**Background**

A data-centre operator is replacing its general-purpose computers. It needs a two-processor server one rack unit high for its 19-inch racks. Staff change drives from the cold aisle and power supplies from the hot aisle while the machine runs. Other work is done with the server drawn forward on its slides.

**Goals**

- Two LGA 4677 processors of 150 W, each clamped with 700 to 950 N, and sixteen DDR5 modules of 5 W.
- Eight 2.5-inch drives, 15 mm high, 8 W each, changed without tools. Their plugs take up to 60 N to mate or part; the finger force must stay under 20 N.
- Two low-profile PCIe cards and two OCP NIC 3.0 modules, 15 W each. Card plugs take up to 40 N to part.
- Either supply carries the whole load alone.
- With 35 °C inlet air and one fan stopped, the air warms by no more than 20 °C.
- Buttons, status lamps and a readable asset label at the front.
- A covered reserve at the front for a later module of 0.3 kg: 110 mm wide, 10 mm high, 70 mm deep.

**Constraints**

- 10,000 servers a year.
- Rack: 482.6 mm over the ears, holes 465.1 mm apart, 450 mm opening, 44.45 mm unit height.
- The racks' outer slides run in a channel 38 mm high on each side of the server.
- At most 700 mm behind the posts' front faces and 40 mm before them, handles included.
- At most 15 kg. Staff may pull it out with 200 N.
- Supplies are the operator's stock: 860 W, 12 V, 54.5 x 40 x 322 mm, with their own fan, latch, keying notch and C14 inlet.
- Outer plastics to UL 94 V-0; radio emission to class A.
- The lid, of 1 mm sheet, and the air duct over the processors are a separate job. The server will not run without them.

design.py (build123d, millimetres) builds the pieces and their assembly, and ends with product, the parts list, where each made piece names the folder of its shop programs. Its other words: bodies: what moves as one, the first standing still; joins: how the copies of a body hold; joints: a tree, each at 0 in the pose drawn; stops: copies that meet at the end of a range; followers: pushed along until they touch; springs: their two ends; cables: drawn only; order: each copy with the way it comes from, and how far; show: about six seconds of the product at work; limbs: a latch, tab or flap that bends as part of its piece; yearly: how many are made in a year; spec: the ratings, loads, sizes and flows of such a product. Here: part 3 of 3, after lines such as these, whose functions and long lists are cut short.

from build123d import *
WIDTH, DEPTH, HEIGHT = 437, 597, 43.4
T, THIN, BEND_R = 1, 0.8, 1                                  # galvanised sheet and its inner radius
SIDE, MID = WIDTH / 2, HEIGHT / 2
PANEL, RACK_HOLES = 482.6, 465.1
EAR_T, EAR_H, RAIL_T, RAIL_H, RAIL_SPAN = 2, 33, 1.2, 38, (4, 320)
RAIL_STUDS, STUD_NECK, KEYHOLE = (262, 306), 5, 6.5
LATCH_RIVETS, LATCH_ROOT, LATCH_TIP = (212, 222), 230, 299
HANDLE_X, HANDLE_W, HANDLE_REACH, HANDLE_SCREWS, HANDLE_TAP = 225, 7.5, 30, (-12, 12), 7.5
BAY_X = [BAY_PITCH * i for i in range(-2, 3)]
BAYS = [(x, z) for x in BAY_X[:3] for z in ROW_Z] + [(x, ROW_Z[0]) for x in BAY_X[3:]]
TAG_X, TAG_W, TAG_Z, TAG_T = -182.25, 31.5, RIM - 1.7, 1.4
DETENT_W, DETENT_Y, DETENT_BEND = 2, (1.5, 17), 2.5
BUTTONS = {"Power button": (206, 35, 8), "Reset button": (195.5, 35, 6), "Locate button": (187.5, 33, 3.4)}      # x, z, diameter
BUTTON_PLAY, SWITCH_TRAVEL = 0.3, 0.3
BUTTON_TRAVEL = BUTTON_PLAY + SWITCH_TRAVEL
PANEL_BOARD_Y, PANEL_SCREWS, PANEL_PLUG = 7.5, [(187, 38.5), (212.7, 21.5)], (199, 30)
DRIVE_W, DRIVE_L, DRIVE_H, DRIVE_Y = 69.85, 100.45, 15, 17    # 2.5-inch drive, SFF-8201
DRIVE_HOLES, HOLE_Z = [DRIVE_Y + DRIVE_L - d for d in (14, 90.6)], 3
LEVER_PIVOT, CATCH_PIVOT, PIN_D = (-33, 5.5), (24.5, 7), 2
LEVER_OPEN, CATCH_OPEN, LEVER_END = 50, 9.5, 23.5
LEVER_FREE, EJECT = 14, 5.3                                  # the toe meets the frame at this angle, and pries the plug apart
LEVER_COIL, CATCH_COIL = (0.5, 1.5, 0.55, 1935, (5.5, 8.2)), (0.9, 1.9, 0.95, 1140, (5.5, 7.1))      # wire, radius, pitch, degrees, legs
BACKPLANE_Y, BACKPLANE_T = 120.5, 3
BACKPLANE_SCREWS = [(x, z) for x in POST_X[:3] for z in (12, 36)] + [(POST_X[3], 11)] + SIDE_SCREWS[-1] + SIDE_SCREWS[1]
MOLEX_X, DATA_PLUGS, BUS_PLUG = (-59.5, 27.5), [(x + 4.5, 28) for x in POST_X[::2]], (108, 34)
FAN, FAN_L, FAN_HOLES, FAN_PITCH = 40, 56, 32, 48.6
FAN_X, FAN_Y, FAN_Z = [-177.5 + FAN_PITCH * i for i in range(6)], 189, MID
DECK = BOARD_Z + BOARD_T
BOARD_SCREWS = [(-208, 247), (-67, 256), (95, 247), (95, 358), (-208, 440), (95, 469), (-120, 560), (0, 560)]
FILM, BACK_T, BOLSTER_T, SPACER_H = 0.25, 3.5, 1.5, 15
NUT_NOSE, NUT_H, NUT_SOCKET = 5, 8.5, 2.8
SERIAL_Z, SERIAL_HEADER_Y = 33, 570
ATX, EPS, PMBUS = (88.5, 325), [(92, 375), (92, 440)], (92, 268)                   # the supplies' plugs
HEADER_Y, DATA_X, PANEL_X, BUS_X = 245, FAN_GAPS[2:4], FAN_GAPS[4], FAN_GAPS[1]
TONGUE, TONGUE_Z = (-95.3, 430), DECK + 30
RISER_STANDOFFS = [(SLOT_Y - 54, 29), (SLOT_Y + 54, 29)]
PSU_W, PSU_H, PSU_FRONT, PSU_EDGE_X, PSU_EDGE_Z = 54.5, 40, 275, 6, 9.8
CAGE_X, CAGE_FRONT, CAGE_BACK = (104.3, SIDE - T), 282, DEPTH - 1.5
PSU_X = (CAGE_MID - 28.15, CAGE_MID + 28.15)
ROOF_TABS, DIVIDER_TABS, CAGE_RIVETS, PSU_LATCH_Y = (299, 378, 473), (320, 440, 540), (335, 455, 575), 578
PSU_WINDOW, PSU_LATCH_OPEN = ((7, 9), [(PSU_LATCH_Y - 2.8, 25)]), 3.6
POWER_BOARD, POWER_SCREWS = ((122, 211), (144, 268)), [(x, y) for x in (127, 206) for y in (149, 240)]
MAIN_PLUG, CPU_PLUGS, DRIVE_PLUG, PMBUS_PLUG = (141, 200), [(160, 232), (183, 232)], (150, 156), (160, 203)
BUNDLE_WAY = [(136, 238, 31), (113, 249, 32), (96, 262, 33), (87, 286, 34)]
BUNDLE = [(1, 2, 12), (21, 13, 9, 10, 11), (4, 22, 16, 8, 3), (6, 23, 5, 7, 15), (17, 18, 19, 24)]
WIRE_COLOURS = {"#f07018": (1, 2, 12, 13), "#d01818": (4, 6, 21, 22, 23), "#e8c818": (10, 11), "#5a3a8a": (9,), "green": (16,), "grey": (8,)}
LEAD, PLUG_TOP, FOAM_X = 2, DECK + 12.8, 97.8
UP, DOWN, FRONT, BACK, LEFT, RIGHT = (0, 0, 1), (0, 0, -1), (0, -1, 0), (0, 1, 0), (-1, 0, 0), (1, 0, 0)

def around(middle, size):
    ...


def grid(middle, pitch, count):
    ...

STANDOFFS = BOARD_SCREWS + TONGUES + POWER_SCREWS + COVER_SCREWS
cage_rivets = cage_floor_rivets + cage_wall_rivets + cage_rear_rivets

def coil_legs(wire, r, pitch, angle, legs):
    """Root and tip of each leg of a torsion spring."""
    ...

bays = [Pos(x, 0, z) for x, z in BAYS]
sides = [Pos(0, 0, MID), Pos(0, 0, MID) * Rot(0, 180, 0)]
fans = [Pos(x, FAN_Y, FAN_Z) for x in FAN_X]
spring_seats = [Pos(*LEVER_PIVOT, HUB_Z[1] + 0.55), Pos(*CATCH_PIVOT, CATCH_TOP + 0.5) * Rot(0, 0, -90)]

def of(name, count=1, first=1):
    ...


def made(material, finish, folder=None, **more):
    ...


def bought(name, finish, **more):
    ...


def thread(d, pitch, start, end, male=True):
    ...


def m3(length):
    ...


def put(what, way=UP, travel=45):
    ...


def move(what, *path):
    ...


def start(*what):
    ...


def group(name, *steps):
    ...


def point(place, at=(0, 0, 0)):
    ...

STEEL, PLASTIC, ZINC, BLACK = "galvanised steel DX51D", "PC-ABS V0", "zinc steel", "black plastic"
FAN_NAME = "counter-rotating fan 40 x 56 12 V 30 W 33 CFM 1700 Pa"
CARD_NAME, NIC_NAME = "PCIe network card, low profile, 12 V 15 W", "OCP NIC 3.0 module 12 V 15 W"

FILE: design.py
PSU_NAME, SWITCH_NAME = "hot-swap power supply 230 V to 12 V 860 W with fuse, fan and C14 inlet, 54.5 x 40 x 322", "tact switch 4.2 x 3.2 x 2.5"

pieces = {
    **{name: made(STEEL, ZINC) for name in ("Tray", "Top plate", "Post", "Short post", "Slim shelf", "Tag holder", "Fan bracket", "Network bay", "Supply cage",
                                            "Supply divider", "Left riser bracket", "Right riser bracket", "Rail", "Ear", "Front grille")},
    **{name: made(PLASTIC, BLACK) for name in ("Service tag", "Front frame", "Slim blank", "Locate button", "Lever", "Catch")},
    "Carrier": made(PLASTIC, BLACK, set=True),
    **{name: made("FR4", "green plastic") for name in ("Motherboard", "Backplane", "Panel board", "Power board", "Left riser board", "Right riser board")},
    "Power button": made(PLASTIC, "#a8324e plastic"), "Reset button": made(PLASTIC, "#a8324e plastic"), "Riser pull": made("PP V0", "#1f6fd0 plastic", set=True),
    "Lens": made("PC V0", "clear"), "Light pipe": made("PC V0", "clear"),
    "Handle": made("aluminium A380", "aluminium"),
    "Rail latch": made("stainless spring steel 301", "stainless steel", flexible=True),
    "Shield": made("stainless spring steel 301", "stainless steel", flexible=True),
    "Torsion spring": made("spring steel", "steel", flexible=True), "Catch spring": made("spring steel", "steel", flexible=True),
    "Sink spring": made("spring steel", "blackened steel"), "Pin spring": made("spring steel", "steel"),
    "Tilt wire": made("stainless steel 304", "stainless steel"), "Bolster": made("stainless steel 304", "stainless steel"),
    "Power cover": made("stainless steel 430", "stainless steel"),
    "Fan mount": made("silicone", "black rubber"), "Fan seal": made("foam", "black foam"), "Foam block": made("foam", "black foam"), "Power baffle": made("foam", "black foam"),
    "Back plate": made("structural steel S355", ZINC), "Back film": made("PC V0", BLACK), "Insulator": made("PC V0", BLACK), "Sink cover": made("PC V0", "#b4b2b4 plastic"),
    "Processor carrier": made("PC V0", "grey plastic"),
    "Sink nut": made("PPS-GF40", "#b9a27a plastic", threads=[thread(3, 0.5, (0, 0, -NUT_NOSE), (0, 0, NUT_H - NUT_SOCKET), False)]),
    "Contact plate": made("copper", "copper"), "Sink base": made("aluminium 6063-T6", "nickel"),
    "Long fins": made("aluminium 1050-H14", "nickel"), "Short fins": made("aluminium 1050-H14", "nickel"),
    "Chipset sink": made("aluminium 6063-T6", "aluminium"),

    "Rivet": bought("small-head countersunk blind rivet 2.4 x 5", ZINC, material="steel DC01", set=True),
    "Cage rivet": bought("double-flush blind rivet 2.4 x 3", ZINC, material="steel DC01", set=True),
    "Small rivet": {"bought": "RIVET 2x2"},
    "Standoff": {"bought": "STANDOFF M3x5"}, "Riser standoff": {"bought": "STANDOFF M3x5"}, "Tall standoff": {"bought": "STANDOFF M3x35"},
    "Stud": {"bought": "STUD M3x30"}, "Pivot pin": bought("knurled pin 2 x 15", "steel", material="stainless steel 304"),
    "Board screw": {"bought": "ISO7045 M3x5"}, "Panel screw": {"bought": "TAPPING 2.2x6.5"},
    "Ear screw": {"bought": "ISO7380 M4x6"}, "Rail screw": {"bought": "ISO7380 M4x4"}, "Clinch nut": {"bought": "CLINCH M4"}, "Backplane screw": {"bought": "ISO4762 M2x5"},
    "Wafer screw": bought("wafer head screw M3 x 4, cross recess", ZINC, threads=m3(4)),
    "Small screw": bought("wafer head screw M2 x 4, cross recess", ZINC, threads=[thread(2, 0.4, (0, 0, 0), (0, 0, -4))]),
    "Flat screw": bought("countersunk screw M3 x 6, small head, cross recess", ZINC, threads=[thread(3, 0.5, (0, 0, -0.9), (0, 0, -6))]),
    "Jack post": bought("D-sub jack post, 4-40 inside, M3 stud", "nickel", threads=m3(4)),
    "Rail stud": bought("self-clinching keyhole stud 5 x 2.3", ZINC), "Guide pin": bought("self-clinching pilot pin 3 x 8.5", "stainless steel"),
    "Thumb screw": bought("captive thumb screw M3 x 4", ZINC, threads=m3(4)),
    "Handle screw": bought("countersunk screw ISO 7046 M3 x 8, thread lock", ZINC, threads=[thread(3, 0.5, (0, 0, -1.3), (0, 0, -8))]),
    "Sink spacer": bought(f"hexagon spacer M3 x {SPACER_H}, tapped through", ZINC, threads=[thread(3, 0.5, (0, 0, 0), (0, 0, SPACER_H), False)]),
    "Riser spacer": bought("hexagon spacer M3 x 30 with stud", ZINC, threads=m3(5) + [thread(3, 0.5, (0, 0, TONGUE_Z - DECK), (0, 0, TONGUE_Z - DECK - 6), False)]),
    "Push pin": bought("push pin 3 x 13", "#2a4fc0 plastic", material="PA6", flexible=True),
    "Cable tie": bought("cable tie 2.5 x 100", BLACK, material="PA6", flexible=True),
    "Heat pipe": bought("heat pipe 6 x 113, flattened to 8 x 3", "copper", material="copper", grams=9),
    "Fan": bought(FAN_NAME, BLACK, grams=80), "Impeller": bought(FAN_NAME, BLACK, grams=15),
    "Switch": bought(SWITCH_NAME, BLACK), "Switch plunger": bought(SWITCH_NAME, BLACK),
    "Lamp": bought("light-emitting diode 1.6 x 0.8 x 0.8", "white plastic"),
    "Drive": bought("2.5-inch solid-state drive 15 mm 8 W", "#3a3b3d paint", grams=150,
                    threads=[thread(3, 0.5, (s * DRIVE_W / 2, y, HOLE_Z), (s * (DRIVE_W / 2 - 3.5), y, HOLE_Z), False) for s in (-1, 1) for y in DRIVE_HOLES]),
    "Drive socket": bought("SFF-8639 drive connector", BLACK, grams=4),
    "Power plug": bought("four-pole power header with plug", "white plastic", grams=5),
    "Memory slot": bought("DDR5 DIMM socket, 288 contacts", "#1b2440 plastic", grams=9),
    "Memory module": bought("DDR5 RDIMM 5 W", "#2f5a22 plastic", grams=20),
    "Card slot": bought("PCIe x16 connector", BLACK, grams=8),
    "Network socket": bought("4C+ straddle-mount edge connector", BLACK, grams=8),
    "Supply socket": bought("power card-edge connector 80 A", BLACK, grams=12),
    "Serial header": bought("box header 2 x 5 with plug", BLACK, grams=2),
    "Serial port": bought("DE-9 serial port with ribbon cable", "#a09e9a plastic", grams=12,
                          threads=[thread(3, 0.5, (x, DEPTH - T, SERIAL_Z), (x, DEPTH - 4, SERIAL_Z), False) for x in (-12.5, 12.5)]),
    "Chipset": bought("chipset BGA 23 x 23, 11 W", BLACK, grams=3),
    "Processor socket": bought("LGA 4677 socket", BLACK, grams=35), "Processor": bought("server processor LGA 4677, 150 W", "nickel", grams=110),
    "Card": bought(CARD_NAME, "#11804a plastic", grams=40), "Card sink": bought(CARD_NAME, "aluminium", grams=60), "Card bracket": bought(CARD_NAME, "nickel", grams=15),
    "Network module": bought(NIC_NAME, "#2f5a22 plastic", grams=40), "Network face": bought(NIC_NAME, "#55565a paint", grams=60),
    "Supply": bought(PSU_NAME, ZINC, grams=1040), "Supply inlet": bought(PSU_NAME, BLACK, grams=10),
    "Supply latch": bought(PSU_NAME, "stainless steel", material="stainless spring steel 301", flexible=True),
}
for name, piece in pieces.items():
    if "folder" in piece:
        piece["folder"] = name.lower().replace(" ", "_")

bodies, joins, joints, stops, followers, springs, order = {"chassis": []}, [], [], [], [], [], []


def join(first, second, kind):
    """Joins each of the first copies to its share of the second."""
    first, second = ([x] if isinstance(x, str) else x for x in (first, second))
    joins.extend([a, second[i * len(second) // len(first)], kind] for i, a in enumerate(first))


def joint(name, kind, on, moving, at, axis, span=None, ends=(), **more):
    bodies[name] = moving
    joints.append({"name": name, "type": kind, "on": on, "moves": name, "at": at, "axis": axis, **({"range": span} if span else {}), **more})
    stops.extend({"joint": name, "at": value, "between": pair} for value, pair in zip(span or (), ends) if pair)


# Chassis: rivets, clinched standoffs and nuts, and the front's inserts
join(of("Rivet", 6), of("Post", 3), "stake")
join(of("Rivet", 2, 7), "Short post-1", "stake")
join(of("Rivet", 3, 9), "Fan bracket-1", "stake")
join(of("Rivet", 8, 12), of("Network bay", 2), "stake")
join(of("Rivet", 4, 20), "Top plate-1", "stake")
join(of("Rivet", 9, 24), of("Post", 3), "stake")
join("Rivet-33", "Slim shelf-1", "stake")
join(of("Rivet", 4, 34), of("Rail latch", 2), "stake")
join(of("Rivet", 2, 38), "Tray-1", "stake")
join(of("Cage rivet", len(cage_rivets)), "Supply cage-1", "stake")
join(of("Standoff", len(STANDOFFS)) + ["Tall standoff-1"] + of("Clinch nut", 4) + of("Rail stud", 4), "Tray-1", "press")
join(of("Riser standoff", 4), ["Left riser bracket-1", "Right riser bracket-1"], "press")
join(of("Riser pull", 2), ["Left riser bracket-1", "Right riser bracket-1"], "stake")
join("Slim blank-1", "Front frame-1", "snap")
join("Lens-1", "Front frame-1", "press")
# Boards
join(of("Switch", 3) + of("Lamp", 5), "Panel board-1", "solder")
join(of("Drive socket", 8) + of("Power plug", 2), "Backplane-1", "solder")   # a header is soldered and its plug pushed on
join(of("Supply socket", 2), "Power board-1", "solder")
ON_BOARD = of("Memory slot", 16) + of("Card slot", 2) + of("Network socket", 2) + of("Processor socket", 2) + ["Serial header-1", "Chipset-1"]
join(ON_BOARD, "Motherboard-1", "solder")
join(of("Card slot", 2, 3), ["Left riser board-1", "Right riser board-1"], "solder")
join(of("Memory module", 16), of("Memory slot", 16), "press")               # the slots' end latches hold them too
join(["Left riser board-1", "Right riser board-1"] + of("Card", 2), of("Card slot", 4), "press")
join(of("Card sink", 2), of("Card", 2), "solder")                           # its port cages are soldered, its sink is on push pins
join(of("Push pin", 2), "Motherboard-1", "snap")
# Sinks
join(of("Stud", 8), of("Back plate", 2), "press")                           # clinched by their flush heads
join(of("Guide pin", 4), of("Bolster", 2), "press")
join(of("Processor carrier", 2), of("Processor", 2), "press")
join(of("Processor carrier", 2), of("Sink base", 2), "snap")
join(of("Sink spring", 8), of("Sink base", 2), "press")
join(of("Sink nut", 8), of("Sink spring", 8), "press")
join(of("Processor", 2), of("Processor socket", 2), "rests")                # the sink's springs clamp it there, through a film of grease
for name, count in (("Contact plate", 2), ("Heat pipe", 6), ("Long fins", 2), ("Short fins", 4)):
    join(of(name, count), of("Sink base", 2), "solder")
join(of("Tilt wire", 8), of("Sink base", 2), "press")
join(of("Sink cover", 2), of("Long fins", 2), "glue")
# Fans
join(of("Fan mount", 24), of("Fan", 6), "snap")
join(of("Fan mount", 24), "Fan bracket-1", "press")
join(of("Fan seal", 5), "Fan bracket-1", "glue")
join(of("Foam block", 2), "Tray-1", "glue")
join("Power baffle-1", "Power cover-1", "glue")

for i, fan in enumerate(fans * 2, 1):
    joint(f"impeller {i}", "hinge", "chassis", [f"Impeller-{i}"], point(fan), BACK)
for i, (name, (x, z, _)) in enumerate(BUTTONS.items(), 1):
    button, plunger = f"{name}-1", f"Switch plunger-{i}"
    joint(name.lower(), "slide", "chassis", [button], (x, 0, z), BACK, (0, BUTTON_TRAVEL), [(button, "Front frame-1"), (button, plunger)])
    joint(f"switch {i}", "slide", "chassis", [plunger], (x, 0, z), BACK, (0, SWITCH_TRAVEL))
    followers.append({"joint": f"switch {i}", "between": [plunger, button], "toward": -1})
joint("tag", "slide", "chassis", ["Service tag-1"], (TAG_X, 0, TAG_Z), FRONT, (0, 37.5), [("Service tag-1", "Front frame-1"), ("Service tag-1", "Top plate-1")],
      after={f"detent {i}": DETENT_BEND for i in (1, 2)}, holds_by=["Service tag-1", "Front frame-1"])
for i, x in enumerate(PSU_X, 1):
    supply, latch = f"Supply-{i}", f"Supply latch-{i}"
    joint(f"supply {i}", "slide", "chassis", [supply, f"Supply inlet-{i}"], (x, DEPTH, MID), BACK, (0, DEPTH - CAGE_FRONT + 20), [(supply, "Tray-1")],
          comes_out=True, after={f"latch {i}": PSU_LATCH_OPEN}, holds_by=[latch, ("Supply cage-1", "Supply divider-1")[i - 1]])
    joint(f"latch {i}", "hinge", f"supply {i}", [latch], (x - PSU_W / 2 + 0.3, PSU_LATCH_Y - 36, 25), DOWN, (0, PSU_LATCH_OPEN), flexes=latch)
limbs = [{"name": f"rail latch {i}", "of": f"Rail latch-{i}", "box": [(SIDE, LATCH_ROOT, -MID), (PANEL / 2, LATCH_TIP + 1, MID)],
          "at": point(side, (SIDE + RAIL_T + THIN / 2, LATCH_ROOT, 0)), "axis": axis, "range": (0, 2.5)} for i, side, axis in zip((1, 2), sides, (UP, DOWN))]
for i, s in enumerate((-1, 1), 1):
    middle = TAG_X + s * (TAG_W - DETENT_W) / 2
    limbs.append({"name": f"detent {i}", "of": "Service tag-1", "box": list(zip(around(middle + s, DETENT_W + 3), (DETENT_Y[0] - 0.5, DETENT_Y[1]), (TAG_Z - 1, HEIGHT))),
                  "at": (middle, DETENT_Y[1], TAG_Z), "axis": (0, 0, -s), "range": (0, DETENT_BEND)})

# Carriers: the catch frees the lever, whose toe and heel push the carrier out of its socket and into it
carrier_steps = []
for i, bay in enumerate(bays, 1):
    frame, lever, catch, drive, shield, pipe = (f"{name}-{i}" for name in ("Carrier", "Lever", "Catch", "Drive", "Shield", "Light pipe"))
    coils, axles, screws = [f"Torsion spring-{i}", f"Catch spring-{i}"], [f"Pivot pin-{i}", f"Pivot pin-{i + len(bays)}"], of("Flat screw", 4, 4 * i - 3)
    wall = (["Top plate-1"] + of("Post", 3) + ["Short post-1"])[BAY_X.index(BAYS[i - 1][0])]
    joint(f"carrier {i}", "slide", "chassis", [frame, drive, shield, pipe, *axles, *coils, *screws], point(bay), FRONT, (0, BACKPLANE_Y),
          [(frame, "Front frame-1" if i < len(bays) else "Top plate-1")],
          comes_out=True, after={f"catch {i}": CATCH_OPEN, f"lever {i}": LEVER_OPEN}, holds_by=[lever, wall])
    joint(f"lever {i}", "hinge", f"carrier {i}", [lever], point(bay, LEVER_PIVOT), DOWN, (0, LEVER_OPEN), [(lever, frame)] * 2,
          after={f"catch {i}": CATCH_OPEN}, holds_by=[catch, lever])
    followers.append({"joint": f"carrier {i}", "between": [lever, wall, "Tray-1" if wall == "Top plate-1" else "Front frame-1"], "pushed": True})
    joint(f"catch {i}", "hinge", f"carrier {i}", [catch], point(bay, CATCH_PIVOT), UP, (0, CATCH_OPEN), [(catch, frame)] * 2)
    for coil, sizes, seat, moved in zip(coils, (LEVER_COIL, CATCH_COIL), spring_seats, (f"lever {i}", f"catch {i}")):
        low, high = (point(bay * seat, tip) for _, tip in coil_legs(*sizes))
        springs.append({"copy": coil, "from": [moved, low], "to": [f"carrier {i}", high]})
    join(axles + [pipe], frame, "press")
    join(frame, shield, "stake")
    carrier_steps += [
        group(f"catch {i}", start(catch), put(coils[1], UP, 6)), group(f"lever {i}", start(lever), put(coils[0], UP, 8)),
        group(f"carrier {i}", start(frame), put(f"@catch {i}", FRONT, 25), move(f"@lever {i}", (-1.4, 0, 0), (0, -20, 0)), put(axles, UP, 16),
              move(pipe, (0, 24, 0), (0, 0, 15)), move(shield, (0, 3, 0), (0, 0, 16)), put(drive, UP, 16), put(screws[:2], LEFT, 8), put(screws[2:], RIGHT, 8))]

screws = of("Board screw", len(BOARD_SCREWS) + len(POWER_SCREWS) + 2 * len(RISER_STANDOFFS) + 1)
main_screws, power_screws, riser_screws, post_screw = screws[:-9], screws[-9:-5], (screws[-5:-3], screws[-3:-1]), screws[-1]
order += [
    start("Tray-1"), put(of("Standoff", len(STANDOFFS)) + ["Tall standoff-1"], DOWN, 40),
    *[step for first, way in ((1, RIGHT), (3, LEFT)) for step in (put(of("Clinch nut", 2, first), -Vector(way), 8), put(of("Rail stud", 2, first), way, 8))],
    put(of("Rivet", 2, 38), LEFT, 6),
    group("panel board", start("Panel board-1"), put(of("Switch", 3) + of("Switch plunger", 3) + of("Lamp", 5), FRONT, 5)),
    group("front", start("Front frame-1"), put("Front grille-1", BACK, 10), put([f"{name}-1" for name in BUTTONS] + ["Lens-1"], BACK, 12), put("@panel board", BACK, 10),
          put(of("Panel screw", 2), BACK, 10), put("Slim blank-1", FRONT, 14)),
    group("drive cage", start("Top plate-1"), put(of("Post", 3), DOWN), move("Slim shelf-1", (5, 0, 0), (0, 0, -45)), put(of("Rivet", 10, 24), UP, 6),
          put("Service tag-1", DOWN), put("Tag holder-1", DOWN), put(of("Small rivet", 4), UP, 6), put("@front", DOWN), put(of("Small screw", 3), FRONT, 8)),
    put("Short post-1"), put("@drive cage"), put("Small screw-4", FRONT, 8),
    group("backplane", start("Backplane-1"), put(of("Drive socket", 8), FRONT, 5), put(of("Power plug", 2), BACK, 5)),
    move("@backplane", (0, 12, 0), (0, 0, 45)), put(of("Backplane screw", len(BACKPLANE_SCREWS)), BACK, 16),
    put("Fan bracket-1"), move(of("Network bay", 2), (0, -12, 0), (0, 0, 45)), put(of("Rivet", 19), DOWN, 6), put(of("Rivet", 2, 20), LEFT, 6), put(of("Rivet", 2, 22), RIGHT, 6),
    put("Supply divider-1"), put("Supply cage-1"), put(of("Cage rivet", 3), DOWN, 6), put(of("Cage rivet", 3, 4), RIGHT, 6), put(of("Cage rivet", 2, 7), BACK, 6), put(post_screw, UP, 8),
    group("power board", start("Power board-1"), put(of("Supply socket", 2), UP, 10)),
    put("@power board"), put(power_screws, UP, 8),
    *[group(f"back plate {i + 1}", start(f"Back plate-{i + 1}"), put(of("Stud", 4, 4 * i + 1), DOWN, 32), put(f"Back film-{i + 1}", UP, 32)) for i in range(2)],
    *[group(f"bolster {i + 1}", start(f"Bolster-{i + 1}"), put(of("Guide pin", 2, 2 * i + 1), DOWN, 10)) for i in range(2)],
    group("motherboard", start("Motherboard-1"), put([c for c in ON_BOARD if "Network" not in c], UP, 20), put(of("Network socket", 2), BACK, 12),
          put("@back plate 1", DOWN, 32), put("@back plate 2", DOWN, 32), put(of("Insulator", 2), UP, 30), put(["@bolster 1", "@bolster 2"], UP, 30), put(of("Sink spacer", 8), UP, 30)),
    move("@motherboard", (0, 0, 2), (0, -19, 0), (0, 0, 45)), put(main_screws, UP, 8), put(of("Riser spacer", 2), UP, 8),
    move("Serial port-1", (0, 0, 0.2), (0, -7, 0), (0, -11, 0), (0, 0, 30)), put(of("Jack post", 2), BACK, 6),
    put("Chipset sink-1"), put(of("Pin spring", 2)), put(of("Push pin", 2)),
    *[step for i in (1, 2) for step in (
        group(f"sink {i}", start(f"Sink base-{i}"), put(of("Heat pipe", 3, 3 * i - 2), DOWN, 6), put(f"Contact plate-{i}", DOWN, 6),
              put([f"Long fins-{i}"] + of("Short fins", 2, 2 * i - 1), UP, 10), put(of("Tilt wire", 4, 4 * i - 3), UP, 32), put(f"Sink cover-{i}", UP, 5),
              put(of("Sink spring", 4, 4 * i - 3), UP, 25), put(of("Sink nut", 4, 4 * i - 3), UP, 15), put(f"Processor carrier-{i}", DOWN, 12), put(f"Processor-{i}", DOWN, 6)),
        put(f"@sink {i}", UP, 35))],
    put(of("Memory module", 16), UP, 35),
    *[step for i in range(1, 7) for step in (
        group(f"fan {i}", start(f"Fan-{i}", f"Impeller-{i}", f"Impeller-{i + 6}"), put(of("Fan mount", 2, 4 * i - 3), FRONT, 8), put(of("Fan mount", 2, 4 * i - 1), BACK, 8)),
        put(f"@fan {i}"))],
    put(of("Fan seal", 5)), put("Foam block-1"), put("Foam block-2"), {"put": of("Cable tie", 2), "in_place": "tied"},
    group("power cover", start("Power cover-1"), put("Power baffle-1", DOWN)), put("@power cover"), put(of("Wafer screw", 2), UP, 8),
    *[step for i, side, way, back in ((1, "Left", LEFT, RIGHT), (2, "Right", RIGHT, LEFT)) for step in (
        group(f"riser board {i}", start(f"{side} riser board-1"), put(f"Card slot-{i + 2}", way, 12)),
        group(f"riser {i}", start(f"{side} riser bracket-1"), put(of("Riser standoff", 2, 2 * i - 1), back, 8), put(f"Riser pull-{i}", DOWN, 25),
              move(f"@riser board {i}", Vector(way), (0, 0, -30)), put(riser_screws[i - 1], way, 8),
              put([f"Card-{i}", f"Card sink-{i}", f"Card bracket-{i}"], way, 125), put(f"Wafer screw-{i + 4}", way, 6)),
        put(f"@riser {i}"), put([f"Network module-{i}", f"Network face-{i}"], BACK, 120))],
    put(of("Wafer screw", 2, 3) + of("Flat screw", 4, 4 * len(bays) + 1), UP, 8), put(of("Thumb screw", 2), BACK, 6),
    *[step for i, way in ((1, RIGHT), (2, LEFT)) for step in (
        group(f"rail {i}", start(f"Rail-{i}"), put(f"Rail latch-{i}", way, 8), put(of("Rivet", 2, 2 * i + 32), -Vector(way), 6)),
        move(f"@rail {i}", (0, -KEYHOLE, 0), Vector(way) * 10), put(of("Rail screw", 2, 2 * i - 1), way, 6),
        group(f"ear {i}", start(f"Ear-{i}"), put(f"Handle-{i}", FRONT, 10), put(of("Handle screw", 2, 2 * i - 1), BACK, 10)),
        put(f"@ear {i}", way, 15), put(of("Ear screw", 2, 2 * i - 1), way, 8),
        put([f"Supply-{i}", f"Supply inlet-{i}", f"Supply latch-{i}"], BACK, 340))],
    *carrier_steps, put([f"@carrier {i}" for i in range(1, len(bays) + 1)], FRONT, 130),      # they go in with their levers open
]


def cable(d, colour, *points):
    points = [Vector(p) for p in points]
    ways = [(b - a).normalized() for a, b in zip(points[:1] + points, points[1:] + points[-1:])]
    return {"d": d, "finish": f"{colour} plastic", "through": [["chassis", tuple(p), tuple(way)] for p, way in zip(points, ways)]}


def into(x, y, z=PLUG_TOP, rise=7):
    """A lead's last two points, as it comes down into its plug."""
    return [(x, y, z + rise), (x, y, z)]


def atx_pin(plug, pin):
    return plug[0] + (2.3 if pin > 12 else -3.2), grid(plug[1], 4.2, 12)[(pin - 1) % 12]


def through_foam(z, x, top):
    """From the backplane's side, between the foam blocks and behind the fans, to a plug at the motherboard's front."""
    return [(FOAM_X, 152, z), (FOAM_X, 165, z), (FOAM_X, 218, z), (FOAM_X - 12, 229, z), (x + 12, 229, z), *into(x, HEADER_Y, top, 4)]


cables = []      # those thicker than a lead are sleeves round several cores
for i, row in enumerate(BUNDLE):
    for u, pin in zip(grid(0, LEAD, len(row)), row):
        colour, (x, y) = next((c for c, numbers in WIRE_COLOURS.items() if pin in numbers), "black"), atx_pin(ATX, pin)
        way = [Vector(p) + Vector(u, 0, LEAD * (2 - i)).rotate(Axis.Z, turn) for p, turn in zip(BUNDLE_WAY, (50, 58, 36, 5))]
        cables.append(cable(LEAD, colour, *into(*atx_pin(MAIN_PLUG, pin))[::-1], *way, (x - 1, y - 7, way[-1].Z), *into(x, y)))
for start_at, (x, y), z in zip(CPU_PLUGS, EPS, (21, 14)):
    cables.append(cable(7, "black", *into(*start_at, rise=5)[::-1], (140, 247, 22), (112, 258, 22), (100.5, 280, z), (100.5, y - 20, z), (x + 3, y - 7, 30), *into(x, y)))

for i, x in enumerate(MOLEX_X):
    for j, (u, colour) in enumerate(zip(grid(x, 5.08, 4), ("#d01818", "black", "black", "#e8c818"))):
        pin, z = (grid(DRIVE_PLUG[0], 4.2, 4)[3 - j], DRIVE_PLUG[1] + 5.5 * i - 2.3), 22 + LEAD * j
        cables.append(cable(LEAD, colour, *into(*pin, rise=12)[::-1], (pin[0] - 9, 150, 33), (118, 141 + LEAD * i, z), (u + 16, 143 + LEAD * i, z), (u, 140, 30), (u, 136.5, 30)))
for (x, z), to, level in zip(DATA_PLUGS, DATA_X, (8, 13)):
    cables.append(cable(4, "black", (x, 131.5, z), (x + 2, 139, z - 6), (x + 18, 148, level), (FOAM_X - 9, 148, level), *through_foam(level, to, DECK + 8)))
cables += [
    cable(2.5, "black", (BUS_PLUG[0], 127, BUS_PLUG[1]), (BUS_PLUG[0] - 3, 136, 20), *through_foam(17, BUS_X, DECK + 3.5)),
    cable(3, "black", (PANEL_PLUG[0], 12.5, PANEL_PLUG[1]), (195, 20, 30), (187.5, 34, 30), (187.5, 122, 30), (176, 132, 20), (110, 134, 20), *through_foam(20, PANEL_X, DECK + 3.5)),
    cable(2.5, "black", *into(*PMBUS_PLUG, DECK + 3)[::-1], (148, 236, 20), (110, 254, 15), *into(*PMBUS, DECK + 3.5, 4)),
    *[cable(2.5, "black", (x + 11, FAN_Y + FAN_L / 2, 12), (x + 11, 225, 14), (x + 6, 236, 24), *into(x, HEADER_Y, DECK + 9)) for x in FAN_X]]

spec = {
    "size": [PANEL, DEPTH + HANDLE_REACH + 23.5, HEIGHT], "grams": 12000, "volts": 230, "watts": 700,
    "mates": [["Ear-1", "rack 19 1U"], ["Carrier-1", "drive 2.5 bay"], ["Fan-1", "fan 40"], ["Memory module-1", "DIMM"], ["Network bay-1", "OCP NIC bay"],
              ["Card bracket-1", "PCIe bracket"], ["Supply inlet-1", "C14"]],
    "swap": {"pull": FRONT, "grip": "Lever-6", "release": "catch 6", "tools": False},
    "air": {"in": FRONT, "watts": 640, "rise": 15},
}

product = {
    "name": "1U dual-socket rack server", "yearly": 10000, "pieces": pieces,
    "bodies": bodies, "joins": joins, "joints": joints, "stops": stops, "followers": followers, "limbs": limbs,
    "springs": springs, "cables": cables, "order": order, "spec": spec,
    "show": [{"move": {"power button": BUTTON_TRAVEL}, "seconds": 0.4}, {"light": True, "move": {"power button": 0}, "seconds": 0.4},
             {"move": {f"impeller {i}": 1080 if i <= 6 else -1080 for i in range(1, 13)}, "seconds": 1.2, "steady": True},
             {"move": {"catch 6": CATCH_OPEN}, "seconds": 0.3}, {"move": {"lever 6": LEVER_FREE}, "seconds": 0.2},
             {"move": {"lever 6": LEVER_OPEN, "carrier 6": EJECT}, "seconds": 0.5}, {"move": {"carrier 6": 95}, "seconds": 1.1}, {"move": {"carrier 6": EJECT}, "seconds": 1.1},
             {"move": {"lever 6": 0, "carrier 6": 0}, "seconds": 0.6}, {"move": {"catch 6": 0}, "seconds": 0.3}],
}
